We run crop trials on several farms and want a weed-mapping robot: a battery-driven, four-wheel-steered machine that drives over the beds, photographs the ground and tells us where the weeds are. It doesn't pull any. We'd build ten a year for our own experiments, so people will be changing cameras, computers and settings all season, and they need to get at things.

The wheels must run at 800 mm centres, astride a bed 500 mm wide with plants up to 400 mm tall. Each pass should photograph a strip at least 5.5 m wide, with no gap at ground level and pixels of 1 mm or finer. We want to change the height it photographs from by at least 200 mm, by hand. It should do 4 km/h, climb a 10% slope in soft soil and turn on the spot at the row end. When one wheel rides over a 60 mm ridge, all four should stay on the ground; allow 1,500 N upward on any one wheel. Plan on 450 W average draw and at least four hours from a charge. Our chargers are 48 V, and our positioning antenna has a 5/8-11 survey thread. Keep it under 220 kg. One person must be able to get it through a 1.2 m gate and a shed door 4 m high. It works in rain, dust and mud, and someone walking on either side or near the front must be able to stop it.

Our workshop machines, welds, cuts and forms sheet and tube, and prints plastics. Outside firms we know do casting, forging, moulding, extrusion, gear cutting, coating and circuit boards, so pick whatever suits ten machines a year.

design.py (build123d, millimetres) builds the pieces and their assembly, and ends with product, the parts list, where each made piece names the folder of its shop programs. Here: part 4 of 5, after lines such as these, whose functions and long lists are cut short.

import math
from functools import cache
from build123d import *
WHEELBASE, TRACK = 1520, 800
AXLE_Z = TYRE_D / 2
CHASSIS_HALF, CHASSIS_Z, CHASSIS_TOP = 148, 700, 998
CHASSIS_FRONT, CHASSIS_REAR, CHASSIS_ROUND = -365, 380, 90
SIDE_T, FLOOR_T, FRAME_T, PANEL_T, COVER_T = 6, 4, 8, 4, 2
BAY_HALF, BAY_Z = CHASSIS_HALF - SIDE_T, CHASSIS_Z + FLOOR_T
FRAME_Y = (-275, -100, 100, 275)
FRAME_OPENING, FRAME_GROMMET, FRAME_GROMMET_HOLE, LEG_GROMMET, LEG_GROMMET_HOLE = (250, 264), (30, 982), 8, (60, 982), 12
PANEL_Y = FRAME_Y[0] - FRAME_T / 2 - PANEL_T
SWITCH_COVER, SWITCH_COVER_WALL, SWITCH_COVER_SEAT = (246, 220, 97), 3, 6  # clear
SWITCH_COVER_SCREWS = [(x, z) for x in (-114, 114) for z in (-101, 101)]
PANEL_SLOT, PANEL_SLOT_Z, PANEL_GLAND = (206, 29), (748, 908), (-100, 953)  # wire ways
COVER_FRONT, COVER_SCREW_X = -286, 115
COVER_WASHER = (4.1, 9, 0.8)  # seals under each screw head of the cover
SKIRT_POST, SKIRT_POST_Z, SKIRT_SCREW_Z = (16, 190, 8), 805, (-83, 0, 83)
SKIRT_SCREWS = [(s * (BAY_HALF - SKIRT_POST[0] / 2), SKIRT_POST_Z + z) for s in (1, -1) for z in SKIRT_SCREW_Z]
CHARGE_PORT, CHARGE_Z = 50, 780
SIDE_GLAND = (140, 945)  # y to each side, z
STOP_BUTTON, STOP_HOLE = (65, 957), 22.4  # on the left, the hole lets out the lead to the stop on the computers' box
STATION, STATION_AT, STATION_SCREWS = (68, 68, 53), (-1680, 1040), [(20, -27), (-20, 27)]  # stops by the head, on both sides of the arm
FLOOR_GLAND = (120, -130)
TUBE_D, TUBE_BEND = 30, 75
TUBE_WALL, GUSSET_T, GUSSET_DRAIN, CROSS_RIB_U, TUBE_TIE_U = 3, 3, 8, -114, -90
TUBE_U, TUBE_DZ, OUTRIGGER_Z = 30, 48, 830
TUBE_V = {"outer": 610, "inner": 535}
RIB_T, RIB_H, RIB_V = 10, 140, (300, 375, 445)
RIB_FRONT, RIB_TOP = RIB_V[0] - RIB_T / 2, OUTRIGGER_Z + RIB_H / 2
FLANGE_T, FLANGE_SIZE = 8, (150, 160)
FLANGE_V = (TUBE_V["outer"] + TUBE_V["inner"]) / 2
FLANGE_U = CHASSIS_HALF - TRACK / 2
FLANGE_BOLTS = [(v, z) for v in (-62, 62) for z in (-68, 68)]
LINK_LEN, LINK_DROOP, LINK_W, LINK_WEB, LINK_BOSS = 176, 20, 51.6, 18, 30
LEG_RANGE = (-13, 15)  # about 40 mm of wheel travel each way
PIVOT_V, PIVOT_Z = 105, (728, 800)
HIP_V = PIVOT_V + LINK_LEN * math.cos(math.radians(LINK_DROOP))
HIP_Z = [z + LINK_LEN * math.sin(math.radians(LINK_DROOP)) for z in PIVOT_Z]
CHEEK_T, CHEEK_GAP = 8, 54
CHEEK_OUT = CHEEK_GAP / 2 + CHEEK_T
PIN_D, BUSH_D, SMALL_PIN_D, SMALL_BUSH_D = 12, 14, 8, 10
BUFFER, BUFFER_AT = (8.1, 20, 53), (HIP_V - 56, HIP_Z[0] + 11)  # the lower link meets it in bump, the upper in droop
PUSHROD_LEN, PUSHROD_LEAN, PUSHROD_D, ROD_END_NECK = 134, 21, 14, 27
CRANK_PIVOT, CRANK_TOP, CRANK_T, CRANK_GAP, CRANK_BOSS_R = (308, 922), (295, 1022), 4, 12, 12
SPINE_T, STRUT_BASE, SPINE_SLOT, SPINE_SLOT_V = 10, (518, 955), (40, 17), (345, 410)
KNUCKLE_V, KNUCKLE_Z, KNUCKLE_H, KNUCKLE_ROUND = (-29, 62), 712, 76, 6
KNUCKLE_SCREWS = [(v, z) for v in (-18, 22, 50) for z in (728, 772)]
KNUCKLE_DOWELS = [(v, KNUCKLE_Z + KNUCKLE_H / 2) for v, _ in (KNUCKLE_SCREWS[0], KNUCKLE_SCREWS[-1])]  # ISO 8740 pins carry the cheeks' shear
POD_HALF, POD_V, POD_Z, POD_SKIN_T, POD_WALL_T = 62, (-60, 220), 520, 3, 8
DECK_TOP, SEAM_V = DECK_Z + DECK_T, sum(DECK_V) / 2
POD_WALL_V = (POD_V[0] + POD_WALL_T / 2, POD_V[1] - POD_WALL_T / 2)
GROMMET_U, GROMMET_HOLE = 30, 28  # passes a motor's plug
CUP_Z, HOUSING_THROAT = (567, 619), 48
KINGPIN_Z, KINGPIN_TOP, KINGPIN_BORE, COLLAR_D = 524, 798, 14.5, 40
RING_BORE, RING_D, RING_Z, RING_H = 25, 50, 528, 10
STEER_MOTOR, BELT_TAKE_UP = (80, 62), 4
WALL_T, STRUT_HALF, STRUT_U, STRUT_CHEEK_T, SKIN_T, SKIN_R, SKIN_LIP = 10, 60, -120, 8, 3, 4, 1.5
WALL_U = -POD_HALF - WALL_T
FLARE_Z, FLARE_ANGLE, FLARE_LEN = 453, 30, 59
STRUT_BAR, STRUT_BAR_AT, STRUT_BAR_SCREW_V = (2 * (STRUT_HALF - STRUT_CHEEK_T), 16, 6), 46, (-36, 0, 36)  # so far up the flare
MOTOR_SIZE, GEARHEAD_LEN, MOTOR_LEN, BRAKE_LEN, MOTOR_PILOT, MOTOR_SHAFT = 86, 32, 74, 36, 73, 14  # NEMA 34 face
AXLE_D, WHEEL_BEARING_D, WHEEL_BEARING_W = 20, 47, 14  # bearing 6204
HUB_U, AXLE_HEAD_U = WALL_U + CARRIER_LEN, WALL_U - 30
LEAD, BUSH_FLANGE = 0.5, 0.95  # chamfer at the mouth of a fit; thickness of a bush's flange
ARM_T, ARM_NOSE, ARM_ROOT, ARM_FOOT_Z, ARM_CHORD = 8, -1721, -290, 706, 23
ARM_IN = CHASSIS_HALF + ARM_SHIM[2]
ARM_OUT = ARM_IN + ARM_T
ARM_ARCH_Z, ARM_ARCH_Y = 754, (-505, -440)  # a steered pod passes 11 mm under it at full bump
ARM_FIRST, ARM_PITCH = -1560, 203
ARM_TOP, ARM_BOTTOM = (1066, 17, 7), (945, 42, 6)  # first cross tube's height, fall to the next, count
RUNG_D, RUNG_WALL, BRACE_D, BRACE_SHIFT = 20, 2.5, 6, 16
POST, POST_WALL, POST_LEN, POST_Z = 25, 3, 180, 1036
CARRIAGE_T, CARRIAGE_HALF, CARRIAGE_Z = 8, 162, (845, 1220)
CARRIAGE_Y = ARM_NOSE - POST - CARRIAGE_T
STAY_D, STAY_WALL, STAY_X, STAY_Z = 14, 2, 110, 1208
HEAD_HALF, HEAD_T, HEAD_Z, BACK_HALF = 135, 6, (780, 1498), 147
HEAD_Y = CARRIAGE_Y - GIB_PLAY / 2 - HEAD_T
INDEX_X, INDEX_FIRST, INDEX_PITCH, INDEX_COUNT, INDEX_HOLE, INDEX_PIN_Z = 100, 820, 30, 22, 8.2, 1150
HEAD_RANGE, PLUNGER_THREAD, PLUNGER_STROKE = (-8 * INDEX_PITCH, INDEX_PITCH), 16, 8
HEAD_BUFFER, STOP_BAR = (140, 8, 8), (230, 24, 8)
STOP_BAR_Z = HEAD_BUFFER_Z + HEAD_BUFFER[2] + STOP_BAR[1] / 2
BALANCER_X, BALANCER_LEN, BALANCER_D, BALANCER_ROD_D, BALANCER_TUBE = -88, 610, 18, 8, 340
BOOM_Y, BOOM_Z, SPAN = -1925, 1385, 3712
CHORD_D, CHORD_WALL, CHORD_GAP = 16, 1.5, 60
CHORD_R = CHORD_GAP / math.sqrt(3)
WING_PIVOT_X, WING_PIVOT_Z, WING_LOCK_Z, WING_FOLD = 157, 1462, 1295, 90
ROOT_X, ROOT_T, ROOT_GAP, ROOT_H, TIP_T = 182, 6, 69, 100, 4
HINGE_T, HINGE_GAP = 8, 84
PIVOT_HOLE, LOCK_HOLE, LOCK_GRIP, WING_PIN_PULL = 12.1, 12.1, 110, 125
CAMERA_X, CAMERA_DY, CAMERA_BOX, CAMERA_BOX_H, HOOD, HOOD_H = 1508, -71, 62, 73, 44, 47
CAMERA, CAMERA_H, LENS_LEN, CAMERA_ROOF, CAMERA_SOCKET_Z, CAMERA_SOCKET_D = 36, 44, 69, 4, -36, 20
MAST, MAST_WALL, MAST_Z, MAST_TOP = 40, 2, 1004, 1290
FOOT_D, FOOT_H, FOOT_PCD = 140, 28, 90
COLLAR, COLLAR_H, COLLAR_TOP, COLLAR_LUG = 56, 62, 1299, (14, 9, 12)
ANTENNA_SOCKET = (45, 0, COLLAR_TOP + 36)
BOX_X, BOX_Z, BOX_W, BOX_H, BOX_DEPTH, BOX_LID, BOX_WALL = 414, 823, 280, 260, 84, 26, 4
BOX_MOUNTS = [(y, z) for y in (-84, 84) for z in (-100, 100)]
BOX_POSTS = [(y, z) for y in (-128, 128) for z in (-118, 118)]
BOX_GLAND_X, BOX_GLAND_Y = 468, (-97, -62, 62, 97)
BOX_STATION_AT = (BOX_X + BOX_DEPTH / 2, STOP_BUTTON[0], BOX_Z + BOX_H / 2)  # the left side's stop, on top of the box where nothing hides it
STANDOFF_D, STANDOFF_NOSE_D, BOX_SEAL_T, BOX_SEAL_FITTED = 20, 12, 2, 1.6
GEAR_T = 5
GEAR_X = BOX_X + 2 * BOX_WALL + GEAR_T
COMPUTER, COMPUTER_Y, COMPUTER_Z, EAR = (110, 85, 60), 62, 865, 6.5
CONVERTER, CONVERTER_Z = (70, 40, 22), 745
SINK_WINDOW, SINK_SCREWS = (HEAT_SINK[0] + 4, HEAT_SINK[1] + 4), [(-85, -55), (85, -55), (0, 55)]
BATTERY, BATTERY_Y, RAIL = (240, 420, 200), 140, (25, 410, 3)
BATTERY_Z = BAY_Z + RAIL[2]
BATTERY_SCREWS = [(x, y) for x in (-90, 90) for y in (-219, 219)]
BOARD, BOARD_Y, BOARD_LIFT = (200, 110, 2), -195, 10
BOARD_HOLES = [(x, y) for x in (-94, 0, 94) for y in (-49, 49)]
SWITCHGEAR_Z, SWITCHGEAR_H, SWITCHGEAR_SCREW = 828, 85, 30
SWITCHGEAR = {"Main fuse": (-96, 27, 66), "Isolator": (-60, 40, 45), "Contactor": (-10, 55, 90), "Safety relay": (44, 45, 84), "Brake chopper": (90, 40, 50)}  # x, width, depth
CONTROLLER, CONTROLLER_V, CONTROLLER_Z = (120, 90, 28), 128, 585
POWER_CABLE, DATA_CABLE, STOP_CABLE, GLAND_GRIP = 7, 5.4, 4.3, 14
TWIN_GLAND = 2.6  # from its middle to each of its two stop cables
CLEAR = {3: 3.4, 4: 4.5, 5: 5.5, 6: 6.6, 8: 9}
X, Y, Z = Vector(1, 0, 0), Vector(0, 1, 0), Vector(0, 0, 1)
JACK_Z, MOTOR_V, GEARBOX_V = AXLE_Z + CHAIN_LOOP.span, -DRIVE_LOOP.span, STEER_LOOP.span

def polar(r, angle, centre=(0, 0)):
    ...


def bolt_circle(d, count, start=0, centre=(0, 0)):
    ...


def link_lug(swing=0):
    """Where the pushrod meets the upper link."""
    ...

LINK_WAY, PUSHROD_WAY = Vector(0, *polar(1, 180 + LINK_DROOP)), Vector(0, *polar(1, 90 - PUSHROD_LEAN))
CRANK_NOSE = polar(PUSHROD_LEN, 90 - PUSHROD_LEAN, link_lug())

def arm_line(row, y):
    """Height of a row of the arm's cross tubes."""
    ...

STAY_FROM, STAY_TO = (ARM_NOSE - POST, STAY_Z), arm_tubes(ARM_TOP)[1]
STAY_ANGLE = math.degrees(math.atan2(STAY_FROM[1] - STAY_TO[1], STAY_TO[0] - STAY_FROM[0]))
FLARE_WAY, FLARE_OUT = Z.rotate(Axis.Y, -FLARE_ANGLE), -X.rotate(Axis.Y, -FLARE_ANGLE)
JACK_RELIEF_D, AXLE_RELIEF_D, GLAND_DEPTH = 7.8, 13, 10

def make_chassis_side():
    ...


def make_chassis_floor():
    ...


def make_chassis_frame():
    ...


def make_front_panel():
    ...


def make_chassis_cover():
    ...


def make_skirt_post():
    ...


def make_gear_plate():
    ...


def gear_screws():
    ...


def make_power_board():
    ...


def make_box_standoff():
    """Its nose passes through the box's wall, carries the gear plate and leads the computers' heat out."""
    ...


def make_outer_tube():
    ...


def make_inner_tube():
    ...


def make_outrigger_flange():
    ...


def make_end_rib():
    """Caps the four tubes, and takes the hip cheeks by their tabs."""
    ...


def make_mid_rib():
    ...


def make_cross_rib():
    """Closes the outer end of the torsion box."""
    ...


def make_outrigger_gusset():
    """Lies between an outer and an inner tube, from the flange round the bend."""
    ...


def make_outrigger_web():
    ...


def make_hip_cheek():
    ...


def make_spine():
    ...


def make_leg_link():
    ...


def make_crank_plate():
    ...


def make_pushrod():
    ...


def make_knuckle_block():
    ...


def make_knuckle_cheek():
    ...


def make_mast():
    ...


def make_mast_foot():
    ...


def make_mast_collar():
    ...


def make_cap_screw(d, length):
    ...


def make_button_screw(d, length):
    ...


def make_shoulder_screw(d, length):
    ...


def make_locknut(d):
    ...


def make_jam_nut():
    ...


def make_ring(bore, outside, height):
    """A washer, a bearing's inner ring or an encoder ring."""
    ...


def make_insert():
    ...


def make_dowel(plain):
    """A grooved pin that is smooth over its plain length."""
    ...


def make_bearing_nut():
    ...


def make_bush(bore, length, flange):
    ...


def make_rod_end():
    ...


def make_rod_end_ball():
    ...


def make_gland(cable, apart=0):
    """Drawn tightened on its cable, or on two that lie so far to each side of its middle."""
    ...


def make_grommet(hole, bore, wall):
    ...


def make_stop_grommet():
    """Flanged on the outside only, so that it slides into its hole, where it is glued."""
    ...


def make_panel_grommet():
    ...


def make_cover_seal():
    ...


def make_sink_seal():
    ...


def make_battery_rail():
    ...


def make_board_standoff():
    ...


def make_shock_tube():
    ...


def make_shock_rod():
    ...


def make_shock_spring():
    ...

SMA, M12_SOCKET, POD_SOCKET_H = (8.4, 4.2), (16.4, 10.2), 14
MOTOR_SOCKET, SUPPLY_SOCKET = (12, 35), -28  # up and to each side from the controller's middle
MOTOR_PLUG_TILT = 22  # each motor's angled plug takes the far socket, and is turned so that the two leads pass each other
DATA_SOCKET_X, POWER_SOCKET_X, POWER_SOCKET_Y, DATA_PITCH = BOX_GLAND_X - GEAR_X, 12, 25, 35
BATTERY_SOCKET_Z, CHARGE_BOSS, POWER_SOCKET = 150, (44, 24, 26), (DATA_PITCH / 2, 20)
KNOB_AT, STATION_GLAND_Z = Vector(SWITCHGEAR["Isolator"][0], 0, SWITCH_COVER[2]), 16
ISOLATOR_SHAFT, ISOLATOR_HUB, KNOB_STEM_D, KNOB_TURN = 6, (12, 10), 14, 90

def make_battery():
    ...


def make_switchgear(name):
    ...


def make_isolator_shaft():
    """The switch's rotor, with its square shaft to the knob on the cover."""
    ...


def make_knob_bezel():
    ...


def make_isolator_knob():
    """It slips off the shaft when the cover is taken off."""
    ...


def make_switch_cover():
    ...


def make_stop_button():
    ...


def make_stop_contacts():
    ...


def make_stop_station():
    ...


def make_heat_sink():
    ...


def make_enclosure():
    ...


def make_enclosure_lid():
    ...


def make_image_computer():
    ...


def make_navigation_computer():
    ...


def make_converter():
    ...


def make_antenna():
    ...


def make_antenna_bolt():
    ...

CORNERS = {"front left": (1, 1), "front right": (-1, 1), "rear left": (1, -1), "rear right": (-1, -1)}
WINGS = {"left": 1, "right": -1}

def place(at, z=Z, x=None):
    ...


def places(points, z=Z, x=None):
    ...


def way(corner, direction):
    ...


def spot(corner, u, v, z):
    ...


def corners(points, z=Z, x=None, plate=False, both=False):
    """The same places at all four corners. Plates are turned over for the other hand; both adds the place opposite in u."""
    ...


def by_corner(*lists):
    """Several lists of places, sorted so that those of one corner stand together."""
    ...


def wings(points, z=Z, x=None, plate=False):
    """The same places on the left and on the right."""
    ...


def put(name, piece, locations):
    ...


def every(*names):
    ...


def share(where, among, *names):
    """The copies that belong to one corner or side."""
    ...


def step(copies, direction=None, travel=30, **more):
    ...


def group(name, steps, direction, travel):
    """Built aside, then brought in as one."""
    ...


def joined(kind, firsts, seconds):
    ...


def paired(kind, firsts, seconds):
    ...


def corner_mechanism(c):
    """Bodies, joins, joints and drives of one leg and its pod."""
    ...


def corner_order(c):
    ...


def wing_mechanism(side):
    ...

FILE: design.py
def wing_order(side):
    def all_of(names):
        return share(side, WINGS, *names.split(", "))

    def fit(names, direction=None, travel=30):
        return step(all_of(names), direction, travel)
    out, cheeks, pivots, nuts = WINGS[side] * X, all_of("Wing cheek"), all_of("Wing pivot"), all_of("Wing pivot nut")
    truss = [fit("Wing root"), fit("Wing chord", out), *[step(lacing, (0, *polar(1, angle))) for lacing, angle in zip(all_of("Wing lacing"), (60, 180, 300))],
             fit("Wing tip", out), step(cheeks[0], -Y), step(cheeks[1], Y), fit("Wing bush", Y)]
    camera = [fit("Camera housing"), fit("Saddle insert", Y), step(all_of("Camera"), path=[[-4, 0, 0], [0, 0, -80]]), fit("Camera screw", Z),
              *group(f"{side} hood", [fit("Lens hood"), fit("Camera window", -Z)], -Z, 60), fit("Hood screw", -Z, 60)]
    return [*group(f"{side} truss", truss, out, 60), fit("Friction washer", Z, 50), step(pivots[0], -Y, 40), step(pivots[1], Y, 40),
            fit("Pivot washer", Y, 20), fit("Disc spring", Y, 20), step(nuts[0], Y, 18), step(nuts[1], -Y, 18), fit("Wing lock pin", -Y, WING_PIN_PULL),
            *group(f"{side} camera", camera, -Y, 40), fit("Camera clamp", Y, 80), fit("Clamp screw", Y), fit("Saddle screw", -Y, 50), fit("Saddle nut", Y)]


def frame_mechanism():
    braces = every("First brace", "Second brace", "Third brace", "Fourth brace", "Fifth brace")
    return {
        "bodies": {"chassis": [], "height lock pin": every("Height lock pin"), "isolator knob": every("Isolator knob", "Isolator shaft"),
                   "head": every("Head side", "Head back", "Head pane", "Stop bar", "Head buffer", "Balancer tube", "Head rung", "Hinge rib", "Head stop screw", "Head stop nut",
                                 "Wing pivot", "Friction washer", "Pivot washer", "Disc spring", "Wing pivot nut") + ["Balancer stud-2"]},
        "joins": [*joined("weld", every("Chassis frame"), every("Chassis floor", "Chassis side")), *joined("weld", every("Chassis floor"), every("Chassis side")),
                  *joined("weld", every("Arm tube") + braces, every("Arm side")), *paired("weld", every("Nose post"), every("Arm side")),
                  *joined("weld", every("Nose post", "Arm stay"), every("Carriage plate")), *joined("weld", every("Arm stay"), ["Arm tube-2"]),
                  *joined("weld", every("Head rung", "Head back"), every("Head side")), *joined("weld", every("Stop bar"), every("Head back")),
                  *joined("glue", every("Head pane"), every("Head back")), *joined("glue", every("Head buffer"), every("Stop bar")),
                  *joined("press", every("Foot insert"), every("Mast foot")),  # knurled and set in hot
                  *joined("glue", every("Mast"), every("Mast foot", "Mast collar")), *joined("glue", every("Antenna bolt"), every("Mast collar")),
                  *joined("weld", every("Front panel"), every("Chassis floor", "Chassis side")), *paired("weld", every("Skirt post"), every("Chassis side")),
                  *joined("glue", every("Cover seal"), every("Chassis side")), *joined("glue", every("Sink seal"), every("Enclosure")),
                  *joined("glue", every("Battery rail", "Battery spacer"), every("Chassis floor")),
                  *joined("glue", every("Stop grommet"), ["Chassis side-1"])],
        "joints": [{"name": "height lock pin", "type": "slide", "on": "chassis", "moves": "height lock pin", "at": [INDEX_X, CARRIAGE_Y, INDEX_PIN_Z], "axis": Y, "range": [0, PLUNGER_STROKE]},
                   {"name": "head height", "type": "slide", "on": "chassis", "moves": "head", "at": [0, HEAD_Y, POST_Z], "axis": Z, "range": HEAD_RANGE,
                    "after": {"height lock pin": PLUNGER_STROKE}, "holds_by": ["Height lock pin-1", "Head back-1"]},
                   {"name": "isolator", "type": "hinge", "on": "chassis", "moves": "isolator knob", "at": [KNOB_AT.X, PANEL_Y - KNOB_AT.Z, SWITCHGEAR_Z], "axis": -Y,
                    "range": [0, KNOB_TURN], "holds_by": ["Isolator shaft-1", "Isolator-1"]}],  # on at 0
        "stops": [{"joint": "head height", "at": end, "between": [stop, "Carriage plate-1"]} for end, stop in zip(HEAD_RANGE, every("Head buffer", "Head stop screw"))],
    }

def assembly_order():
    def fit(names, direction=None, travel=30):
        return step(every(*names.split(", ")), direction, travel)

    def each_side(name, inward=False, travel=30):
        return [step(share(side, WINGS, name), X * (-s if inward else s), travel) for side, s in WINGS.items()]
    legs, closings = zip(*map(corner_order, CORNERS))
    switch_cover = [fit("Switch cover"), fit("Knob bezel, Isolator knob", -Y)]
    def stop_station(k, gland, entry, out):
        return group(f"stop station {k}", [step(f"Stop station-{k}"), step(gland, entry), step(f"Emergency stop button-{k + 1}", out)], out, 30)
    gear = [fit("Gear plate"), fit("Heat sink", -X), fit("Sink screw", X), fit("Image computer, Navigation computer, Converter", X), fit("Gear screw", X)]
    arm = [step("Arm side-2"), fit("Arm tube", X), fit("First brace, Second brace, Third brace, Fourth brace, Fifth brace", Y), step("Arm side-1", X),
           fit("Nose post", -Y), fit("Carriage plate", -Y), fit("Arm stay", (0, *polar(1, 90 - STAY_ANGLE)))]
    head = [step("Head side-2"), fit("Head rung", X), step("Head side-1", X), fit("Head back", Y), fit("Stop bar", Y), *each_side("Hinge rib"),
            fit("Head pane", Y), fit("Head buffer", Y)]
    collar = [fit("Mast collar"), fit("Antenna bolt", -Z, 90), fit("Antenna", Z)]
    mast = [fit("Mast foot"), fit("Foot insert", -Z), fit("Mast", Z), *group("antenna set", collar, Z, 70)]
    cover = [fit("Chassis cover"), *group("mast set", mast, Z, 30), fit("Mast screw", -Z)]
    washers = every("Cover washer")
    return [
        fit("Chassis floor"), fit("Chassis frame", Z), fit("Front panel", -Y), *each_side("Chassis side"), fit("Skirt post", Y),
        step(every("Frame grommet", "Leg grommet"), path=[[0, 20, 0], [0, 0, 40]]), fit("Blind grommet", -X, 15), fit("Stop grommet", X, 15), fit("Panel grommet", -Y, 15),
        *sum(legs, []), *each_side("Side gland"), fit("Floor gland", -Z), fit("Panel gland", -Y),
        step("Emergency stop button-1", -X), fit("Stop contact block", X),
        fit("Box standoff", X), step(every("Standoff screw"), path=[[-90, 0, 0], [0, 0, 300]]), fit("Box seal", X), fit("Enclosure", X),
        fit("Sink seal", X, 100), fit("Box gland, Data gland", -Z),
        *stop_station(3, "Station gland-2", -X, Z), fit("Box stop washer", -Z), fit("Box stop screw", -Z),
        *group("computers", gear, X, 130), fit("Box screw", X, 110), step(every(*SWITCHGEAR, "Isolator shaft"), -Y, 100), fit("Switchgear screw", Y),
        fit("Board standoff", Z), fit("Power board", Z, 300), fit("Board screw", Z),
        fit("Battery rail", Y, 480), fit("Battery spacer", Z), fit("Battery", Y, 480), fit("Battery screw", -Z), fit("Battery nut", Z),
        *group("arm", arm, -Y, 120), fit("Arm shim", -Z, 230), *each_side("Arm screw", travel=40),
        *[step(share(side, WINGS, "Arm nut"), path=[[-20 * s, 0, 0], [0, -130, 0]]) for side, s in WINGS.items()],
        fit("Gib", -Y), fit("Gib screw", -Y), *group("head frame", head, Z, 450), fit("Head stop screw", Y), fit("Head stop nut", -Y), fit("Height lock body, Height lock pin", Y),
        fit("Balancer stud, Balancer rod, Balancer tube", Y, 12), *wing_order("left"), *wing_order("right"),
        *stop_station(1, "Twin gland-1", Y, -X), *stop_station(2, "Station gland-1", Y, X), *each_side("Station screw", True),
        {"group": "switch cover set", "steps": switch_cover}, step("@switch cover set", path=[[0, -108, 0], [0, 0, -260]]), fit("Switch cover screw", -Y, 110),
        fit("Cover seal", Y + Z, 40), *group("chassis top", cover, Y + Z, 60), step(washers[:-len(SKIRT_SCREWS)], Z), fit("Chassis cover screw", Z),
        step(washers[-len(SKIRT_SCREWS):], Y), fit("Skirt screw", Y), fit("Charge port plug", Y, 15),
        fit("Enclosure lid", X), fit("Lid screw", X, 40), *sum(closings, []),
    ]


def mechanism():
    whole = {"bodies": {}}
    for part in (frame_mechanism(), *map(corner_mechanism, CORNERS), *map(wing_mechanism, WINGS)):
        whole["bodies"].update(part.pop("bodies"))
        for word, entries in part.items():
            whole.setdefault(word, []).extend(entries)
    return whole


def show():
    def steered(angle):
        return {f"{c} steering": angle * sx * sy for c, (sx, sy) in CORNERS.items()}

    def lifted(front, rear):
        return {f"{c} leg": front if sy > 0 else rear for c, (_, sy) in CORNERS.items()}
    spin = -round(math.degrees(math.atan2(WHEELBASE, TRACK)))
    return [{"move": {"height lock pin": PLUNGER_STROKE}, "seconds": 0.2}, {"move": {"head height": -4 * INDEX_PITCH}, "seconds": 0.6},
            {"move": {"height lock pin": 0}, "seconds": 0.2},
            {"move": {"roll": 400, **lifted(LEG_RANGE[0], 0)}, "seconds": 0.8, "steady": True},
            {"move": {"roll": 800, **lifted(0, LEG_RANGE[0])}, "seconds": 0.8, "steady": True},
            {"move": {"roll": 1200, **lifted(0, 0)}, "seconds": 0.8, "steady": True},
            {"move": steered(spin), "seconds": 1}, {"move": {**steered(0), **{f"{side} lock pin": WING_PIN_PULL for side in WINGS}}, "seconds": 1},
            {"move": {f"{side} wing fold": WING_FOLD for side in WINGS}, "seconds": 1.2}]


# ======================================================================== wiring
# Rails
#   +48V    battery, 50 Ah, through the 30 A main fuse and the isolator, to J1 (battery loom, fuse link)
#   DRIVE   +48V through the contactor (J2, contactor loom), 24 A; 7.5 A fuses to POD1..POD4, 6 A each (J3..J6, leg cables, kingpin tails)
#           each controller limits its supply to 6 A; a traction motor's phases carry 7 A, and up to 13 A for ten seconds
#           braking energy that the battery doesn't take goes into the brake chopper, from 57 V on (10 A fuse, J13, chopper lead)
#   LOGIC   +48V, 3 A fuse, 0.6 A: the four motor controllers and their encoders (leg cables)
#   BOX     +48V, 3 A fuse, 1.2 A: the converter (J7, box feed), which gives +24V, 3 A, to both computers (computer leads)
#   SAFE    +48V, 1 A fuse: the safety relay (J10, relay loom), which switches it to STO and to COIL by separate contacts
#   STO     releases the controllers' power stages and brakes (leg cables), and precharges DRIVE through 470 ohms
#   COIL    closes the contactor 3 s later (J11, coil lead)
# Drivers and inputs
#   traction motor, brake and encoder    channel 1 of the pod's controller, traction lead
#   steering motor, brake and encoder    channel 2 of the pod's controller, steering lead
#   kingpin angle                        RS-485 input of the pod's controller, angle lead
#   controllers                          CAN from the navigation computer, by box feed, power board and leg cables; they report STO by it
#   stop buttons                         both channels of the safety relay (J8, J9, J12, stop leads; the arm's two in series by the stop link); a stop drops STO and COIL, either of
#                                        which takes the torque off and closes the brakes, and DRIVE runs down through its bleed resistor
#   contactor's mirror contact           monitoring input of the safety relay (monitor lead): no reset with a welded contactor
#   cameras                              PoE ports of the image computer, camera cables
#   antenna                              receiver in the navigation computer, antenna cable
POD_OUTLET_X = (55, -75, 20, -35)
BOARD_PINS = {
    "J1": ["GND", "+48V"], "J2": ["+48V", "DRIVE"],
    **{f"J{3 + k}": ["LOGIC", "CAN_H", "CAN_L", f"POD{1 + k}", "GND", "STO"] for k in range(4)},
    "J7": ["CAN_H", "CAN_L", "BOX", "GND"], "J8": ["STOP_A", "STOP_B", "S11", "S21"], "J9": ["STOP_D", "STOP_C", "S22", "S12"],
    "J10": ["S11", "S21", "S22", "S12", "STO", "COIL", "GND", "SAFE"], "J11": ["COIL", "GND"], "J12": ["STOP_B", "STOP_A", "STOP_D", "STOP_C"], "J13": ["CHOPPER", "GND"],
}
HEAVY_WIRE, MAIN_AMPS, POD_AMPS = "AWG12 silicone", 26, 6


def end(copy, by, at, out, row=None, **more):
    return {"on": copy, "by": by, "at": Vector(at), "out": out, **({} if row is None else {"row": row}), **more}


def outlet(ref, **more):
    return {"board": "Power board-1", "ref": ref, **more}


def tie(copy, at, along):
    return {"tie": copy, "at": Vector(at), "along": Vector(along)}


def grip(gland, face, out):
    return {"by": gland, "at": Vector(face) + out * GLAND_GRIP, "along": out}


def harness(name, after, ends, runs, holds=None, **conductors):
    return {"name": name, "after": after, "ends": ends, "holds": holds or {}, "runs": runs, **conductors}


def chassis_harnesses():
    def terminals(name, side, depth=18, **more):
        return end(f"{name}-1", "ferrule", (SWITCHGEAR[name][0], PANEL_Y - depth, SWITCHGEAR_Z + side * SWITCHGEAR_H / 2), side * Z, X, **more)

    def over_panel(name):
        x = SWITCHGEAR[name][0]
        return [(0.9 * x, PANEL_Y + 40, PANEL_SLOT_Z[1] - 15), (0.95 * x, PANEL_Y + 5, PANEL_SLOT_Z[1])]

    def stop_lead(where, after, ref, button, run, holds):
        return harness(f"Stop lead, {where}", after, {"board": outlet(ref, fitted_in_place=True, keyed="any button may take any socket"), "button": button}, [["board", *run, "button"]], holds,
                       cables=[{"kind": "4x0.25 cable", "d": STOP_CABLE, "from": "board", "to": "button",
                                "cores": [[net, str(pin), str(pin), colour, 0.05] for pin, (net, colour) in enumerate(zip(BOARD_PINS[ref], colours), 1)]}])
    after, low = "Battery nut-1", PANEL_SLOT_Z[0]
    colours = ["white", "yellow", "green", "grey", "violet", "orange", "black", "red"]
    looms = [
        harness("Battery loom", after,
                {"battery": end("Battery-1", "SB50", (0, BATTERY_Y - BATTERY[1] / 2, BATTERY_Z + BATTERY_SOCKET_Z), -Y, X), "board": outlet("J1", keyed="by its gender"),
                 "fuse": terminals("Main fuse", 1), "isolator": terminals("Isolator", 1)},
                [["battery", 268, *over_panel("Main fuse"), "fuse"], ["battery", 205, (-15, -190, 830), "board"], ["board", 255, *over_panel("Isolator"), "isolator"]],
                wires=[["BATTERY", "battery.1", "fuse.1", f"{HEAVY_WIRE} red", MAIN_AMPS], ["GND", "battery.2", "board.1", f"{HEAVY_WIRE} black", MAIN_AMPS],
                       ["+48V", "isolator.1", "board.2", f"{HEAVY_WIRE} red", MAIN_AMPS]]),
        harness("Fuse link", after, {"fuse": terminals("Main fuse", -1), "isolator": terminals("Isolator", -1)}, [["fuse", 66, (-78, PANEL_Y - 18, 757), "isolator"]],
                wires=[["FUSED", "fuse.1", "isolator.1", f"{HEAVY_WIRE} red", MAIN_AMPS]]),
        harness("Contactor loom", after, {"board": outlet("J2", keyed="by its gender"), "contactor": terminals("Contactor", 1, pitch=12)},
                [["board", 250, *over_panel("Contactor"), "contactor"]],
                wires=[[net, f"board.{k}", f"contactor.{k}", f"{HEAVY_WIRE} red", 4 * POD_AMPS] for k, net in enumerate(BOARD_PINS["J2"], 1)]),
        harness("Coil lead", after, {"board": outlet("J11"), "coil": terminals("Contactor", -1, pitch=12)},
                [["board", 145, (-60, -255, low + 12), (-20, PANEL_Y, low), "coil"]],
                wires=[["COIL", "board.1", "coil.1", "AWG22 orange", 0.1], ["GND", "board.2", "coil.2", "AWG22 black", 0.1]]),
        harness("Monitor lead", after, {"mirror": terminals("Contactor", 1, 52, pitch=5), "relay": terminals("Safety relay", 1, 52, pitch=5)},
                [["mirror", 85, (17, PANEL_Y - 52, 900), "relay"]], wires=[[f"Y{k}", f"relay.{k}", f"mirror.{k}", "AWG22 blue", 0.05] for k in (1, 2)]),
        harness("Chopper lead", after, {"board": outlet("J13"), "chopper": terminals("Brake chopper", -1, pitch=12)},
                [["board", 195, (35, -220, 785), (75, -255, 765), (86, PANEL_Y, low), "chopper"]],
                wires=[["CHOPPER", "board.1", "chopper.1", "AWG16 red", 2], ["GND", "board.2", "chopper.2", "AWG16 black", 2]]),
        harness("Relay loom", after, {"board": outlet("J10"), "relay": terminals("Safety relay", -1, pitch=5)},
                [{"via": ["board", 240, (-55, -245, 790), (10, -258, 775), (40, PANEL_Y, low), "relay"], "cover": "braid"}],
                wires=[[net, f"board.{k}", f"relay.{k}", f"AWG22 {colour}", 0.2] for k, (net, colour) in enumerate(zip(BOARD_PINS["J10"], colours), 1)]),
    ]
    for k, ((side, s), ref) in enumerate(zip(WINGS.items(), ("J9", "J8")), 1):
        holds = {"frame": {"by": f"Frame grommet-{k}", "at": (s * FRAME_GROMMET[0], FRAME_Y[1], FRAME_GROMMET[1]), "along": Y}}
        run = [332 + 8 * s, (-55 + 15 * s, -200, 900), "frame"]
        if side == "left":  # out through the chassis side, to the station on the computers' box
            (x, y, z), (mount_y, mount_z) = BOX_STATION_AT, BOX_MOUNTS[3]
            button = end("Stop station-3", "lead", (x - STATION[0] / 2 + GLAND_DEPTH, y, z + STATION_GLAND_Z), -X)
            holds["side"] = {"by": "Stop grommet-1", "at": (CHASSIS_HALF - SIDE_T / 2, *STOP_BUTTON), "along": X}
            holds["standoff"] = tie("Box standoff-4", (280, mount_y, BOX_Z + mount_z + (STANDOFF_D + STOP_CABLE) / 2 + 0.3), X)
            run += [256, (35, 20, 978), "side", 141, "standoff", 163]
        else:
            button = end("Stop contact block-1", "ferrule", (s * (BAY_HALF - 42), *STOP_BUTTON), -s * X, Y, pitch=6)
            run += [215, (s * 35, 20, 978)]
        looms.append(stop_lead(side, after, ref, button, run, holds))
    entry, chord_way = Vector(-ARM_OUT - STATION_GLAND_Z, STATION_AT[0] + STATION[0] / 2, STATION_AT[1]), (0, -ARM_PITCH, ARM_TOP[1])
    ties = {f"arm {k}": tie("Arm side-2", (-ARM_OUT + ARM_T / 2, y, arm_line(ARM_TOP, y) - ARM_CHORD - 3), chord_way) for k, y in enumerate(range(-445, -1500, -ARM_PITCH))}
    run = [295, (-85, -205, 880), (-98, -240, 945), "panel", 168, (-105, -345, 946), "arm 0", *[word for name in list(ties)[1:] for word in (205, name)], 205]
    link = harness("Stop link", "Station screw-3",  # puts the arm's left button in series with its right one
                   {"right": end("Stop station-1", "lead", entry + (TWIN_GLAND, -GLAND_DEPTH, 0), Y),
                    "left": end("Stop station-2", "lead", (-entry.X, entry.Y - GLAND_DEPTH, entry.Z), Y)},
                   [["right", 243, (-130, -1572, 1038), "tube", 243, (130, -1572, 1038), "left"]],
                   {"tube": tie("Arm tube-1", (0, ARM_FIRST, ARM_TOP[0] - (RUNG_D + STOP_CABLE) / 2 - 0.3), X)},
                   cables=[{"kind": "4x0.25 cable", "d": STOP_CABLE, "from": "right", "to": "left",
                            "cores": [[net, str(pin), str(pin), colour, 0.05] for pin, (net, colour) in enumerate(zip(("HEAD_B", "HEAD_A", "STOP_D", "STOP_C"), colours), 1)]}])
    return [*looms, link, stop_lead("head", "Station screw-3", "J12", end("Stop station-1", "lead", entry - (TWIN_GLAND, GLAND_DEPTH, 0), Y), run,
                                    {"panel": grip("Panel gland-1", (PANEL_GLAND[0], PANEL_Y, PANEL_GLAND[1]), -Y), **ties})]


def corner_harnesses(c):
    def one(name):
        return share(c, CORNERS, name)[-1]

    def at(*place):
        return spot(c, *place)

    def socket_end(by, v, z, angle, **more):
        return end(one("Motor controller"), by, at(face, CONTROLLER_V + v, CONTROLLER_Z + z), way(c, X), exit=way(c, (0, *polar(1, angle))), **more)

    def lead(name, unit, start, out, plug, run, kind, d, cores):
        return harness(f"{name} lead, {c}", one("Leg nut"), {"unit": end(one(unit), "lead", at(*start), way(c, out)), "controller": plug}, [["unit", *run, "controller"]],
                       cables=[{"kind": kind, "d": d, "from": "unit", "to": "controller", "cores": [[net, str(pin), str(pin), *rest] for pin, (net, *rest) in enumerate(cores, 1)]}])
    k, (sx, sy), face = list(CORNERS).index(c), CORNERS[c], POD_SKIN_T - POD_HALF + CONTROLLER[2]
    sensor = [("+5V", "red", 0.1), ("0V", "blue", 0.1), ("DATA+", "green", 0.02), ("DATA-", "yellow", 0.02)]
    motor = [*[(phase, f"{colour} 1 mm2", 7) for phase, colour in zip("UVW", ("brown", "black", "grey"))], ("BRAKE+", "white", 0.3), ("BRAKE-", "violet", 0.3), *sensor]
    leg_cores = [("orange 0.5 mm2", 0.15), ("yellow", 0.05), ("green", 0.05), ("red 1 mm2", POD_AMPS), ("black 1 mm2", POD_AMPS + 0.2), ("grey", 0.01)]
    gland_v, tube_top = WHEELBASE / 2 - SIDE_GLAND[0], OUTRIGGER_Z + TUBE_DZ + (TUBE_D + POWER_CABLE) / 2
    frame = {} if sy > 0 else {"frame": {"by": f"Leg grommet-{1 if sx > 0 else 2}", "at": (sx * LEG_GROMMET[0], FRAME_Y[1], LEG_GROMMET[1]), "along": Y}}
    inside = [280, (sx * 70, -150, 890)] if sy > 0 else [298, (sx * 45, -170, 900), "frame", 335, (sx * 55, 20, 945), (sx * 70, 110, 935)]
    trunk = {"kind": "6x0.34 screened robot cable, hybrid, twisted CAN pair, white", "d": POWER_CABLE,  # hybrid cables go by their smallest core
             "cores": [[net, str(pin), str(pin), *rest] for pin, (net, rest) in enumerate(zip(BOARD_PINS[f"J{3 + k}"], leg_cores), 1)]}
    return [
        harness(f"Leg cable, {c}", "Battery nut-1",
                {"board": outlet(f"J{3 + k}", fitted_in_place=True, keyed="any pod may take any outlet"),
                 "pod": end(one("Pod socket"), "M12 power 6", at(0, 0, KINGPIN_TOP + POD_SOCKET_H), Z, exit=way(c, (*polar(1, 105), 0)))},
                [["board", *inside, "wall", 165, at(-190, gland_v, 935), "tube", 234, at(-30, 550, 906), "spine", 436, at(-42, 300, 912), at(-70, 160, 872), "pod"]],
                {**frame, "wall": grip(f"Side gland-{2 - sx + (sy < 0)}", at(FLANGE_U, gland_v, SIDE_GLAND[1]), way(c, X)),
                 "tube": tie(one("Outer tube"), at(TUBE_TIE_U, TUBE_V["outer"], tube_top + 0.3), way(c, X)),
                 "spine": tie(one("Spine"), at(-(SPINE_T + POWER_CABLE) / 2 - 0.3, SPINE_SLOT_V[1] + 8, RIB_TOP + 6), way(c, -Y))},
                cables=[{**trunk, "from": "board", "to": "pod"}]),
        harness(f"Kingpin tail, {c}", one("Leg nut"),  # goes down the kingpin with its socket, and is plugged once the pod hangs
                {"socket": end(one("Pod socket"), "lead", at(0, 0, KINGPIN_TOP - 8), -Z),
                 "controller": socket_end("M12 power 6", 0, SUPPLY_SOCKET, -90, fitted_in_place=True)},
                [["socket", 505, at(0, 0, KINGPIN_Z), at(-4, 64, 460), "controller"]], cables=[{**trunk, "from": "socket", "to": "controller"}]),
        lead("Traction", "Traction brake and encoder", (GROMMET_U, MOTOR_V + MOTOR_SIZE / 2 - 1, JACK_Z), Y, socket_end("M17 9", MOTOR_SOCKET[1], MOTOR_SOCKET[0], 180 - MOTOR_PLUG_TILT, keyed="housing code A"),
             [260, at(GROMMET_U, POD_WALL_V[0], JACK_Z), at(48, 0, JACK_Z), at(22, 68, 615)], "9x0.14 servo cable, hybrid, screened pairs", 6.5, motor),
        lead("Steering", "Steering motor", (GROMMET_U, GEARBOX_V - STEER_MOTOR[0] / 2, JACK_Z), -Y, socket_end("M17 9", -MOTOR_SOCKET[1], MOTOR_SOCKET[0], -MOTOR_PLUG_TILT, keyed="housing code B"),
             [145, at(GROMMET_U, POD_WALL_V[1], JACK_Z)], "9x0.14 servo cable, hybrid, screened pairs", 6.5, motor),
        lead("Angle", "Encoder reader", (-34, 18, RING_Z + 9), Y, end(one("Motor controller"), "M8 4", at(face - CONTROLLER[2] / 2, CONTROLLER_V, CONTROLLER_Z - CONTROLLER[1] / 2), -Z),
             [150, at(-36, 68, 515), at(-42, 104, 484)], "4x0.14 screened cable", 3.5, sensor),
    ]


def box_harnesses():
    def port(computer, by, y, **more):
        return end(f"{computer} computer-1", by, (BOX_GLAND_X, y, COMPUTER_Z - COMPUTER[1] / 2), -Z, Y, **more)

    def entry(gland, y):
        return grip(gland, (BOX_GLAND_X, y, floor), -Z)
    floor, power_x, after = BOX_Z - BOX_H / 2, GEAR_X + POWER_SOCKET_X, "Box screw-1"
    left_y, right_y, feed_y, coax_y = BOX_GLAND_Y
    standoff_y, standoff_z = BOX_MOUNTS[2][0], BOX_Z + BOX_MOUNTS[2][1] - STANDOFF_D / 2
    looms = [
        harness("Box feed", "Battery nut-1",
                {"board": outlet("J7", fitted_in_place=True), "jacket": {"by": "strip", "at": (BOX_GLAND_X, feed_y, floor + 18), "along": Z},
                 "bus": port("Navigation", "Micro-Fit 2x2", feed_y, fitted_in_place=True, keyed="CAN on pins 1 and 2 only"),
                 "converter": end("Converter-1", "Micro-Fit 2x2", (power_x, CONVERTER[0] / 2, CONVERTER_Z), Y, Z, fitted_in_place=True, keyed="supply on pins 3 and 4 only")},
                [["board", 290, (78, -180, 800), (95, -150, 832), (114, -122, 795), "floor", 485, (190, -95, 615), (400, 30, 610), "box", 32, "jacket"],
                 {"via": ["jacket", 110, "bus"], "cover": "twisted"}, ["jacket", 60, "converter"]],
                {"floor": grip("Floor gland-1", (*FLOOR_GLAND, CHASSIS_Z), -Z), "box": entry("Box gland-1", feed_y)},
                cables=[{"kind": "4x0.75 cable, twisted pairs", "d": POWER_CABLE, "from": "board", "to": "jacket",
                         "cores": [[net, str(pin), str(pin), colour, amps] for pin, (net, colour, amps) in enumerate(zip(BOARD_PINS["J7"], ("yellow", "green", "red", "black"), (0.05, 0.05, 1.2, 1.2)), 1)]}],
                wires=[["CAN_H", "jacket.1", "bus.1", "0.75 mm2 yellow", 0.05], ["CAN_L", "jacket.2", "bus.2", "0.75 mm2 green", 0.05],
                       ["BOX", "jacket.3", "converter.3", "0.75 mm2 red", 1.2], ["GND", "jacket.4", "converter.4", "0.75 mm2 black", 1.2]]),
        harness("Patch cable", "Battery nut-1", {"image": port("Image", "RJ45", DATA_PITCH - COMPUTER_Y, keyed="by the colour of its boot"), "navigation": port("Navigation", "RJ45", COMPUTER_Y - DATA_PITCH, keyed="by the colour of its boot")},
                [["image", 110, (BOX_GLAND_X, 0, 762), "navigation"]], cables=[{"kind": "Cat6 slim patch cable", "d": 4, "from": "image", "to": "navigation"}]),
        harness("Antenna cable", "Chassis cover screw-1",
                {"receiver": port("Navigation", "SMA", coax_y, fitted_in_place=True), "antenna": end("Antenna-1", "SMA", ANTENNA_SOCKET, -Z)},
                [["receiver", 133, "box", 240, (420, 92, 632), "standoff", 575, (240, 68, 712), (205, 35, 770), (178, 5, 950), (155, 0, 1018), (85, 0, 1035), "mast 0", 110, "mast 1", 120, "antenna"]],
                {"box": entry("Data gland-3", coax_y), "standoff": tie("Box standoff-3", (290, standoff_y, standoff_z - 3), -X),
                 **{f"mast {k}": tie("Mast-1", (MAST / 2 + 3, 0, z), Z) for k, z in enumerate((1096, 1205))}},
                cables=[{"kind": "coax RG-223", "d": DATA_CABLE, "from": "receiver", "to": "antenna"}]),
    ]
    for computer, s in (("Image", -1), ("Navigation", 1)):
        inlet = Vector(GEAR_X + COMPUTER[2], s * (COMPUTER_Y - POWER_SOCKET[0]), COMPUTER_Z - COMPUTER[1] / 2 + POWER_SOCKET[1])
        looms.append(harness(f"{computer} computer lead", after,
                             {"converter": end("Converter-1", "Micro-Fit 2x1", (power_x, s * POWER_SOCKET_Y, CONVERTER_Z + CONVERTER[1] / 2), Z, Y, keyed="all carry 24 V"),
                              "computer": end(f"{computer} computer-1", "Micro-Fit 2x1", inlet, X, Y, keyed="all carry 24 V")},
                             [["converter", 135, inlet - (10, 0, 45), inlet + (18, 0, -18), "computer"]],
                             wires=[["+24V", "converter.1", "computer.1", "AWG20 red", 1.6], ["0V", "converter.2", "computer.2", "AWG20 black", 1.6]]))
    ends, cables = {}, []
    holds = {"standoff": tie("Box standoff-1", (300, -standoff_y, standoff_z - 6), -X),
             "heel": tie("Arm side-1", (ARM_OUT - ARM_T / 2, -520, ARM_ARCH_Z + 2 * ARM_CHORD + 6), -Y),
             **{f"arm {k}": tie("Arm side-1", (ARM_IN - 6, y, arm_line(ARM_TOP, y) + 17), (0, -ARM_PITCH, ARM_TOP[1])) for k, y in enumerate((-830, -1020, -1210))}}
    runs = [{"via": ["standoff", 535, (200, -150, 708), (182, -330, 760), (170, -440, 802), "heel"], "cover": "braid"},
            ["heel", 430, (138, -620, 850), (135, -690, 985), "arm 0", 192, "arm 1", 192, "arm 2"]]
    stay_way, chord_y, camera_z = Vector(0, *polar(1, 180 - STAY_ANGLE)), BOOM_Y + CHORD_R + CHORD_D / 2 + 3, BOOM_Z + CAMERA_SOCKET_Z
    stay_tie = polar(STAY_D / 2 + 3, 90 - STAY_ANGLE, polar(260, 180 - STAY_ANGLE, STAY_TO))
    loops = {"left": [438, (1330, -1890, 1340), (1400, -1975, 1330), (1500, -2065, 1342)], "right": [268, (-1305, -1895, 1335), (-1370, -1965, 1325)]}
    for k, ((side, s), y) in enumerate(zip(WINGS.items(), (left_y, right_y)), 1):
        ends[f"{side} port"] = port("Image", "RJ45", y, fitted_in_place=True, keyed="by the colour of its boot")
        ends[f"{side} camera"] = end(f"Camera-{k}", "M12 8", (s * CAMERA_X + CAMERA_BOX / 2, BOOM_Y + CAMERA_DY, camera_z), X, **({"exit": -Y} if s > 0 else {}))
        holds[f"{side} box"] = entry(f"Data gland-{k}", y)
        holds[f"{side} stay"] = tie(f"Arm stay-{k}", (s * STAY_X, *stay_tie), stay_way)
        holds.update({f"{side} wing {n}": tie(share(side, WINGS, "Wing chord")[0], (s * (340 + 300 * n), chord_y, BOOM_Z), s * X) for n in range(4)})
        runs += [[f"{side} port", 126, f"{side} box"], {"via": [f"{side} box", 228, (420, y, 640), "standoff"], "cover": "braid"},
                 ["arm 2", 465 - 45 * s, f"{side} stay", 700, (s * 195, -1740, 1195), (s * 215, -1850, 1230), (s * 215, -1850, 1330), f"{side} wing 0",
                  301, f"{side} wing 1", 301, f"{side} wing 2", 301, f"{side} wing 3", *loops[side], f"{side} camera"]]
        cables.append({"kind": "Cat6 flex cable, PUR, white", "d": DATA_CABLE, "from": f"{side} port", "to": f"{side} camera", "amps": 0.1})
    return [*looms, harness("Camera cables", "Chassis cover screw-1", ends, runs, holds, cables=cables)]


if __name__ == "__main__":
    cap, button, nut, pin = make_cap_screw, make_button_screw, make_locknut, make_shoulder_screw
    gland, stop_gland, bearing_nut, insert = make_gland(POWER_CABLE), make_gland(STOP_CABLE), make_bearing_nut(), make_insert()
    shocks = corners([(0, *STRUT_BASE)], Vector(0, *CRANK_TOP) - Vector(0, *STRUT_BASE))
    lug, nose = Vector(0, *link_lug()), Vector(0, *CRANK_NOSE)
    hips, pivots = [(HIP_V, z) for z in HIP_Z], [(PIVOT_V, z) for z in PIVOT_Z]
    crank_pins = [CRANK_PIVOT, CRANK_TOP, CRANK_NOSE, STRUT_BASE]
    crank_out = CRANK_GAP / 2 + CRANK_T
    axle, jack = (0, AXLE_Z), (0, JACK_Z)
    wheel_bearings = corners([(u, *axle) for u in (WALL_U, HUB_U - WHEEL_BEARING_W)], X)
    taper_bearings = by_corner(corners([(0, 0, CUP_Z[0])], -Z), corners([(0, 0, CUP_Z[1])]))
    top_covers = corners([(0, 0, DECK_TOP)], Z, Y)
    strut_bar = FLARE_WAY * STRUT_BAR_AT + (STRUT_U + SKIN_T, 0, FLARE_Z)
    flare_screws = [strut_bar + FLARE_OUT * SKIN_T + Y * v for v in STRUT_BAR_SCREW_V]
    cameras = [s * CAMERA_X for s in WINGS.values()]
    camera_y, hood_z, cover_top = BOOM_Y + CAMERA_DY, BOOM_Z - CAMERA_BOX_H, CHASSIS_TOP + COVER_T
    cover_holes = wings([(COVER_SCREW_X, y, cover_top) for y in FRAME_Y])
    skirt_holes = places([(x, CHASSIS_REAR + COVER_T, z) for x, z in SKIRT_SCREWS], Y)
    box_entries = places([(BOX_GLAND_X, y, BOX_Z - BOX_H / 2) for y in BOX_GLAND_Y], -Z)
    height_lock = places([(INDEX_X, CARRIAGE_Y + CARRIAGE_T, INDEX_PIN_Z)], Y)
    lower_stud, upper_stud = Vector(BALANCER_X, CARRIAGE_Y + CARRIAGE_T, STOP_BAR_Z - BALANCER_LEN), Vector(BALANCER_X, HEAD_Y + HEAD_T + STOP_BAR[2], STOP_BAR_Z)
    rib_face, washer_seat = HINGE_GAP / 2 + HINGE_T, BUSH_FLANGE - ROOT_GAP / 2
    panel_gear = {name: [place((x, PANEL_Y, SWITCHGEAR_Z), -Y)] for name, (x, _, _) in SWITCHGEAR.items()}
    panel_face = place((0, PANEL_Y, SWITCHGEAR_Z), -Y)
    stations = [*wings([(ARM_OUT, *STATION_AT)], X, -Y)[::-1], place(BOX_STATION_AT)]  # arm right, arm left, computers' box
    station_entries = [station * place((-STATION[0] / 2, 0, STATION_GLAND_Z), -X) for station in stations]
    box_stop_holes = [stations[2] * place((y, z, -BOX_WALL), -Z) for y, z in STATION_SCREWS]

    assembly = Compound(children=[
        *put("Chassis floor", make_chassis_floor(), places([(0, 0, CHASSIS_Z + FLOOR_T / 2)])),  # Chassis floor
        *put("Chassis side", make_chassis_side(), wings([(CHASSIS_HALF - SIDE_T / 2, 0, CHASSIS_Z)], X, Y, plate=True)),  # Chassis side
        *put("Chassis frame", make_chassis_frame(), places([(0, y, BAY_Z) for y in FRAME_Y], -Y)),  # Chassis frame
        *put("Skirt post", make_skirt_post(), wings([(BAY_HALF - SKIRT_POST[0] / 2, CHASSIS_REAR - SKIRT_POST[2] / 2, SKIRT_POST_Z)], -Y)),  # Skirt post
        *put("Frame grommet", make_grommet(FRAME_GROMMET_HOLE, STOP_CABLE, FRAME_T), wings([(FRAME_GROMMET[0], FRAME_Y[1], FRAME_GROMMET[1])], Y)),  # Frame grommet
        *put("Leg grommet", make_grommet(LEG_GROMMET_HOLE, POWER_CABLE, FRAME_T), wings([(LEG_GROMMET[0], FRAME_Y[1], LEG_GROMMET[1])], Y)),  # Leg grommet
        *put("Blind grommet", make_grommet(CLEAR[6], 0, SIDE_T), places([(SIDE_T / 2 - CHASSIS_HALF, y, BOX_Z + z) for y, z in BOX_MOUNTS], X)),  # Blind grommet
        *put("Cover seal", make_cover_seal(), places([(0, 0, CHASSIS_TOP)])),  # Cover seal
        *put("Chassis cover", make_chassis_cover(), places([(0, 0, CHASSIS_TOP)])),  # Chassis cover
        *put("Cover washer", make_ring(*COVER_WASHER), cover_holes + skirt_holes),  # Cover washer
        *put("Chassis cover screw", button(4, 10), [hole * Pos(0, 0, COVER_WASHER[2]) for hole in cover_holes]),  # Chassis cover screw
        *put("Skirt screw", button(4, 10), [hole * Pos(0, 0, COVER_WASHER[2]) for hole in skirt_holes]),  # Skirt screw
        *put("Charge port plug", make_grommet(CHARGE_PORT, 0, COVER_T), places([(0, CHASSIS_REAR + COVER_T / 2, CHARGE_Z)], Y)),  # Charge port plug
        *put("Front panel", make_front_panel(), places([(0, PANEL_Y + PANEL_T / 2, SWITCHGEAR_Z)], -Y)),  # Front panel
        *put("Panel grommet", make_panel_grommet(), places([(0, PANEL_Y + PANEL_T / 2, z) for z in PANEL_SLOT_Z], -Y)),  # Panel grommet
        *put("Panel gland", stop_gland, places([(PANEL_GLAND[0], PANEL_Y, PANEL_GLAND[1])], -Y)),  # Panel gland
        *put("Main fuse", make_switchgear("Main fuse"), panel_gear["Main fuse"]),  # Main fuse
        *put("Isolator", make_switchgear("Isolator"), panel_gear["Isolator"]),  # Isolator
        *put("Isolator shaft", make_isolator_shaft(), [panel_gear["Isolator"][0] * Pos(0, 0, SWITCHGEAR["Isolator"][2])]),  # Isolator shaft
        *put("Contactor", make_switchgear("Contactor"), panel_gear["Contactor"]),  # Contactor
        *put("Safety relay", make_switchgear("Safety relay"), panel_gear["Safety relay"]),  # Safety relay
        *put("Brake chopper", make_switchgear("Brake chopper"), panel_gear["Brake chopper"]),  # Brake chopper
        *put("Switchgear screw", button(4, 10), places([(x, PANEL_Y + PANEL_T, SWITCHGEAR_Z + s * SWITCHGEAR_SCREW) for x, _, _ in SWITCHGEAR.values() for s in (-1, 1)], Y)),  # Switchgear screw
        *put("Switch cover", make_switch_cover(), [panel_face]),  # Switch cover
        *put("Knob bezel", make_knob_bezel(), [panel_face * Pos(KNOB_AT)]),  # Knob bezel
        *put("Isolator knob", make_isolator_knob(), [panel_face * Pos(KNOB_AT)]),  # Isolator knob
        *put("Switch cover screw", button(4, 10), [panel_face * Pos(x, z, SWITCH_COVER_SEAT) for x, z in SWITCH_COVER_SCREWS]),  # Switch cover screw
        *put("Stop station", make_stop_station(), stations),  # Stop station
        *put("Station screw", button(4, 16), wings([(ARM_IN, STATION_AT[0] - forward, STATION_AT[1] + up) for forward, up in STATION_SCREWS], -X)),  # Station screw
        *put("Station gland", stop_gland, station_entries[1:]),  # Station gland
        *put("Twin gland", make_gland(STOP_CABLE, TWIN_GLAND), station_entries[:1]),  # Twin gland
        *put("Box stop washer", make_ring(*COVER_WASHER), box_stop_holes),  # Box stop washer
        *put("Box stop screw", button(4, 10), [hole * Pos(0, 0, COVER_WASHER[2]) for hole in box_stop_holes]),  # Box stop screw
        *put("Stop grommet", make_stop_grommet(), places([(CHASSIS_HALF, *STOP_BUTTON)], X)),  # Stop grommet
        *put("Emergency stop button", make_stop_button(), [*places([(-CHASSIS_HALF, *STOP_BUTTON)], -X), *[station * Pos(0, 0, STATION[2]) for station in stations]]),  # Emergency stop button
        *put("Stop contact block", make_stop_contacts(), places([(-BAY_HALF, *STOP_BUTTON)], -X)),  # Stop contact block
        *put("Side gland", gland, wings([(CHASSIS_HALF, s * SIDE_GLAND[0], SIDE_GLAND[1]) for s in (-1, 1)], X)),  # Side gland
        *put("Floor gland", gland, places([(*FLOOR_GLAND, CHASSIS_Z)], -Z)),  # Floor gland
        *put("Battery rail", make_battery_rail(), places([(x, BATTERY_Y, BAY_Z) for x, y in BATTERY_SCREWS if y > 0])),  # Battery rail
        *put("Battery spacer", make_ring(6.4, 17, RAIL[2]), places([(x, BATTERY_Y + y, BAY_Z) for x, y in BATTERY_SCREWS])),  # Battery spacer
        *put("Battery", make_battery(), places([(0, BATTERY_Y, BATTERY_Z)])),  # Battery
        *put("Battery screw", button(6, 20), places([(x, BATTERY_Y + y, CHASSIS_Z) for x, y in BATTERY_SCREWS], -Z)),  # Battery screw
        *put("Battery nut", nut(6), places([(x, BATTERY_Y + y, BATTERY_Z + 3) for x, y in BATTERY_SCREWS])),  # Battery nut
        *put("Board standoff", make_board_standoff(), places([(x, BOARD_Y + y, BAY_Z) for x, y in BOARD_HOLES])),  # Board standoff
        *put("Power board", make_power_board(), places([(0, BOARD_Y, BAY_Z + BOARD_LIFT)])),  # Power board
        *put("Board screw", button(3, 6), places([(x, BOARD_Y + y, BAY_Z + BOARD_LIFT + BOARD[2]) for x, y in BOARD_HOLES])),  # Board screw

        *put("Box standoff", make_box_standoff(), places([(CHASSIS_HALF, y, BOX_Z + z) for y, z in BOX_MOUNTS], X)),  # Box standoff
        *put("Standoff screw", button(6, 20), places([(BAY_HALF, y, BOX_Z + z) for y, z in BOX_MOUNTS], -X)),  # Standoff screw
        *put("Box seal", make_ring(STANDOFF_NOSE_D, STANDOFF_D, BOX_SEAL_T), places([(BOX_X - BOX_SEAL_FITTED, y, BOX_Z + z) for y, z in BOX_MOUNTS], X)),  # Box seal
        *put("Enclosure", make_enclosure(), places([(BOX_X, 0, BOX_Z)], X, Y)),  # Enclosure
        *put("Enclosure lid", make_enclosure_lid(), places([(BOX_X + BOX_DEPTH + BOX_LID, 0, BOX_Z)], -X, Y)),  # Enclosure lid
        *put("Lid screw", cap(5, 30), places([(BOX_X + BOX_DEPTH + BOX_LID - 6, y, BOX_Z + z) for y, z in BOX_POSTS], X)),  # Lid screw
        *put("Box gland", gland, [box_entries.pop(2)]),  # Box gland
        *put("Data gland", make_gland(DATA_CABLE), box_entries),  # Data gland
        *put("Gear plate", make_gear_plate(), places([(GEAR_X - GEAR_T / 2, 0, BOX_Z)], X, Y)),  # Gear plate
        *put("Sink seal", make_sink_seal(), places([(BOX_X + BOX_WALL, 0, BOX_Z)], X, Y)),  # Sink seal
        *put("Heat sink", make_heat_sink(), places([(GEAR_X - GEAR_T, 0, BOX_Z)], X, Y)),  # Heat sink
        *put("Sink screw", button(4, 10), places([(GEAR_X, y, BOX_Z + z) for y, z in SINK_SCREWS], X)),  # Sink screw
        *put("Box screw", button(6, 16), places([(GEAR_X, y, BOX_Z + z) for y, z in BOX_MOUNTS], X)),  # Box screw
        *put("Image computer", make_image_computer(), places([(GEAR_X, -COMPUTER_Y, COMPUTER_Z)], X, Y)),  # Image computer
        *put("Navigation computer", make_navigation_computer(), places([(GEAR_X, COMPUTER_Y, COMPUTER_Z)], X, Y)),  # Navigation computer
        *put("Converter", make_converter(), places([(GEAR_X, 0, CONVERTER_Z)], X, Y)),  # Converter
        *put("Gear screw", button(4, 6), places([(GEAR_X + 2, y, z) for y, z in gear_screws()], X)),  # Gear screw

        *put("Mast foot", make_mast_foot(), places([(0, 0, cover_top)])),  # Mast foot
        *put("Foot insert", insert, places([(x, y, cover_top) for x, y in bolt_circle(FOOT_PCD, 4)], -Z)),  # Foot insert
        *put("Mast screw", button(4, 10), places([(x, y, CHASSIS_TOP) for x, y in bolt_circle(FOOT_PCD, 4)], -Z)),  # Mast screw

        *put("Mast", make_mast(), places([(0, 0, MAST_Z)])),  # Mast
        *put("Mast collar", make_mast_collar(), places([(0, 0, COLLAR_TOP)])),  # Mast collar
        *put("Antenna bolt", make_antenna_bolt(), places([(0, 0, MAST_TOP)], -Z)),  # Antenna bolt
        *put("Antenna", make_antenna(), places([(0, 0, COLLAR_TOP)])),  # Antenna

        *put("Outrigger flange", make_outrigger_flange(), corners([(FLANGE_U + FLANGE_T / 2, FLANGE_V, OUTRIGGER_Z)], X, Y, plate=True)),  # Outrigger flange
        *put("Flange screw", cap(8, 25), corners([(FLANGE_U + FLANGE_T, FLANGE_V + v, OUTRIGGER_Z + z) for v, z in FLANGE_BOLTS], X)),  # Flange screw
        *put("Flange nut", nut(8), corners([(FLANGE_U - SIDE_T, FLANGE_V + v, OUTRIGGER_Z + z) for v, z in FLANGE_BOLTS], -X)),  # Flange nut
        *put("Outer tube", make_outer_tube(), corners([(FLANGE_U, TUBE_V["outer"], OUTRIGGER_Z + z) for z in (-TUBE_DZ, TUBE_DZ)], plate=True)),  # Outer tube
        *put("Inner tube", make_inner_tube(), corners([(FLANGE_U, TUBE_V["inner"], OUTRIGGER_Z + z) for z in (-TUBE_DZ, TUBE_DZ)], plate=True)),  # Inner tube
        *put("End rib", make_end_rib(), corners([(0, RIB_V[0], OUTRIGGER_Z)], -Y, plate=True)),  # End rib
        *put("Mid rib", make_mid_rib(), corners([(0, v, OUTRIGGER_Z) for v in RIB_V[1:]], -Y, plate=True)),  # Mid rib
        *put("Cross rib", make_cross_rib(), corners([(CROSS_RIB_U, FLANGE_V, OUTRIGGER_Z)], X, Y, plate=True)),  # Cross rib
        *put("Outrigger gusset", make_outrigger_gusset(), corners([(0, FLANGE_V, OUTRIGGER_Z + z) for z in (-TUBE_DZ, TUBE_DZ)], plate=True)),  # Outrigger gusset
        *put("Outrigger web", make_outrigger_web(), corners([(FLANGE_U + FLANGE_T, v, OUTRIGGER_Z) for v in TUBE_V.values()], -Y, plate=True)),  # Outrigger web
        *put("Hip cheek", make_hip_cheek(), corners([(s * (CHEEK_OUT - CHEEK_T / 2), *hips[0]) for s in (1, -1)], X, Y, plate=True)),  # Hip cheek
        *put("Spine", make_spine(), corners([(0, *CRANK_PIVOT)], X, Y, plate=True)),  # Spine
        *put("Crank bush", make_bush(SMALL_PIN_D, 5.5, 15), corners([(SPINE_T / 2, *CRANK_PIVOT)], X, both=True)),  # Crank bush

        *put("Leg link", make_leg_link(), corners([(0, *hip) for hip in hips], -X, LINK_WAY, plate=True)),  # Leg link
        *put("Leg bush", make_bush(PIN_D, 12, 20), corners([(LINK_W / 2, *p) for pair in zip(hips, pivots) for p in pair], X, both=True)),  # Leg bush
        *put("Leg pin", pin(PIN_D, 70), corners([(CHEEK_OUT, *p) for p in hips + pivots], X)),  # Leg pin
        *put("Leg nut", nut(10), corners([(-CHEEK_OUT, *p) for p in hips + pivots], -X)),  # Leg nut
        *put("Lug pin", pin(SMALL_PIN_D, 50), corners([lug + X * LINK_W / 2], X)),  # Lug pin
        *put("Lug nut", nut(6), corners([lug - X * LINK_W / 2], -X)),  # Lug nut
        *put("Pushrod", make_pushrod(), corners([lug + PUSHROD_WAY * ROD_END_NECK], PUSHROD_WAY)),  # Pushrod
        *put("Rod end", make_rod_end(), by_corner(corners([lug], -PUSHROD_WAY), corners([nose], PUSHROD_WAY))),  # Rod end
        *put("Rod end ball", make_rod_end_ball(), corners([lug, nose], X)),  # Rod end ball
        *put("Jam nut", make_jam_nut(), by_corner(corners([lug + PUSHROD_WAY * ROD_END_NECK], -PUSHROD_WAY), corners([nose - PUSHROD_WAY * ROD_END_NECK], PUSHROD_WAY))),  # Jam nut
        *put("Crank plate", make_crank_plate(), corners([(s * (crank_out - CRANK_T / 2), *CRANK_PIVOT) for s in (1, -1)], X, Y, plate=True)),  # Crank plate
        *put("Crank pin", pin(SMALL_PIN_D, 20), corners([(crank_out, *p) for p in crank_pins], X)),  # Crank pin
        *put("Crank nut", nut(6), corners([(-crank_out, *p) for p in crank_pins], -X)),  # Crank nut
        *put("Front shock tube", make_shock_tube(), shocks[:2]),  # Front shock tube
        *put("Front shock rod", make_shock_rod(), shocks[:2]),  # Front shock rod
        *put("Front shock spring", make_shock_spring(), shocks[:2]),  # Front shock spring
        *put("Rear shock tube", make_shock_tube(), shocks[2:]),  # Rear shock tube
        *put("Rear shock rod", make_shock_rod(), shocks[2:]),  # Rear shock rod
        *put("Rear shock spring", make_shock_spring(), shocks[2:]),  # Rear shock spring
        *put("Leg buffer", make_ring(*BUFFER), corners([(-BUFFER[2] / 2, *BUFFER_AT)], X)),  # Leg buffer
        *put("Buffer pin", pin(SMALL_PIN_D, 70), corners([(CHEEK_OUT, *BUFFER_AT)], X)),  # Buffer pin
        *put("Buffer nut", nut(6), corners([(-CHEEK_OUT, *BUFFER_AT)], -X)),  # Buffer nut
        *put("Knuckle block", make_knuckle_block(), corners([(0, 0, KNUCKLE_Z)], Z, Y)),  # Knuckle block
        *put("Knuckle cheek", make_knuckle_cheek(), corners([(s * (CHEEK_OUT - CHEEK_T / 2), 0, KNUCKLE_Z) for s in (1, -1)], X, Y, plate=True)),  # Knuckle cheek
        *put("Knuckle screw", button(6, 20), corners([(CHEEK_OUT, *p) for p in KNUCKLE_SCREWS], X, both=True)),  # Knuckle screw
        *put("Knuckle dowel", make_dowel(0), corners([(CHEEK_OUT, *p) for p in KNUCKLE_DOWELS], -X, both=True)),  # Knuckle dowel
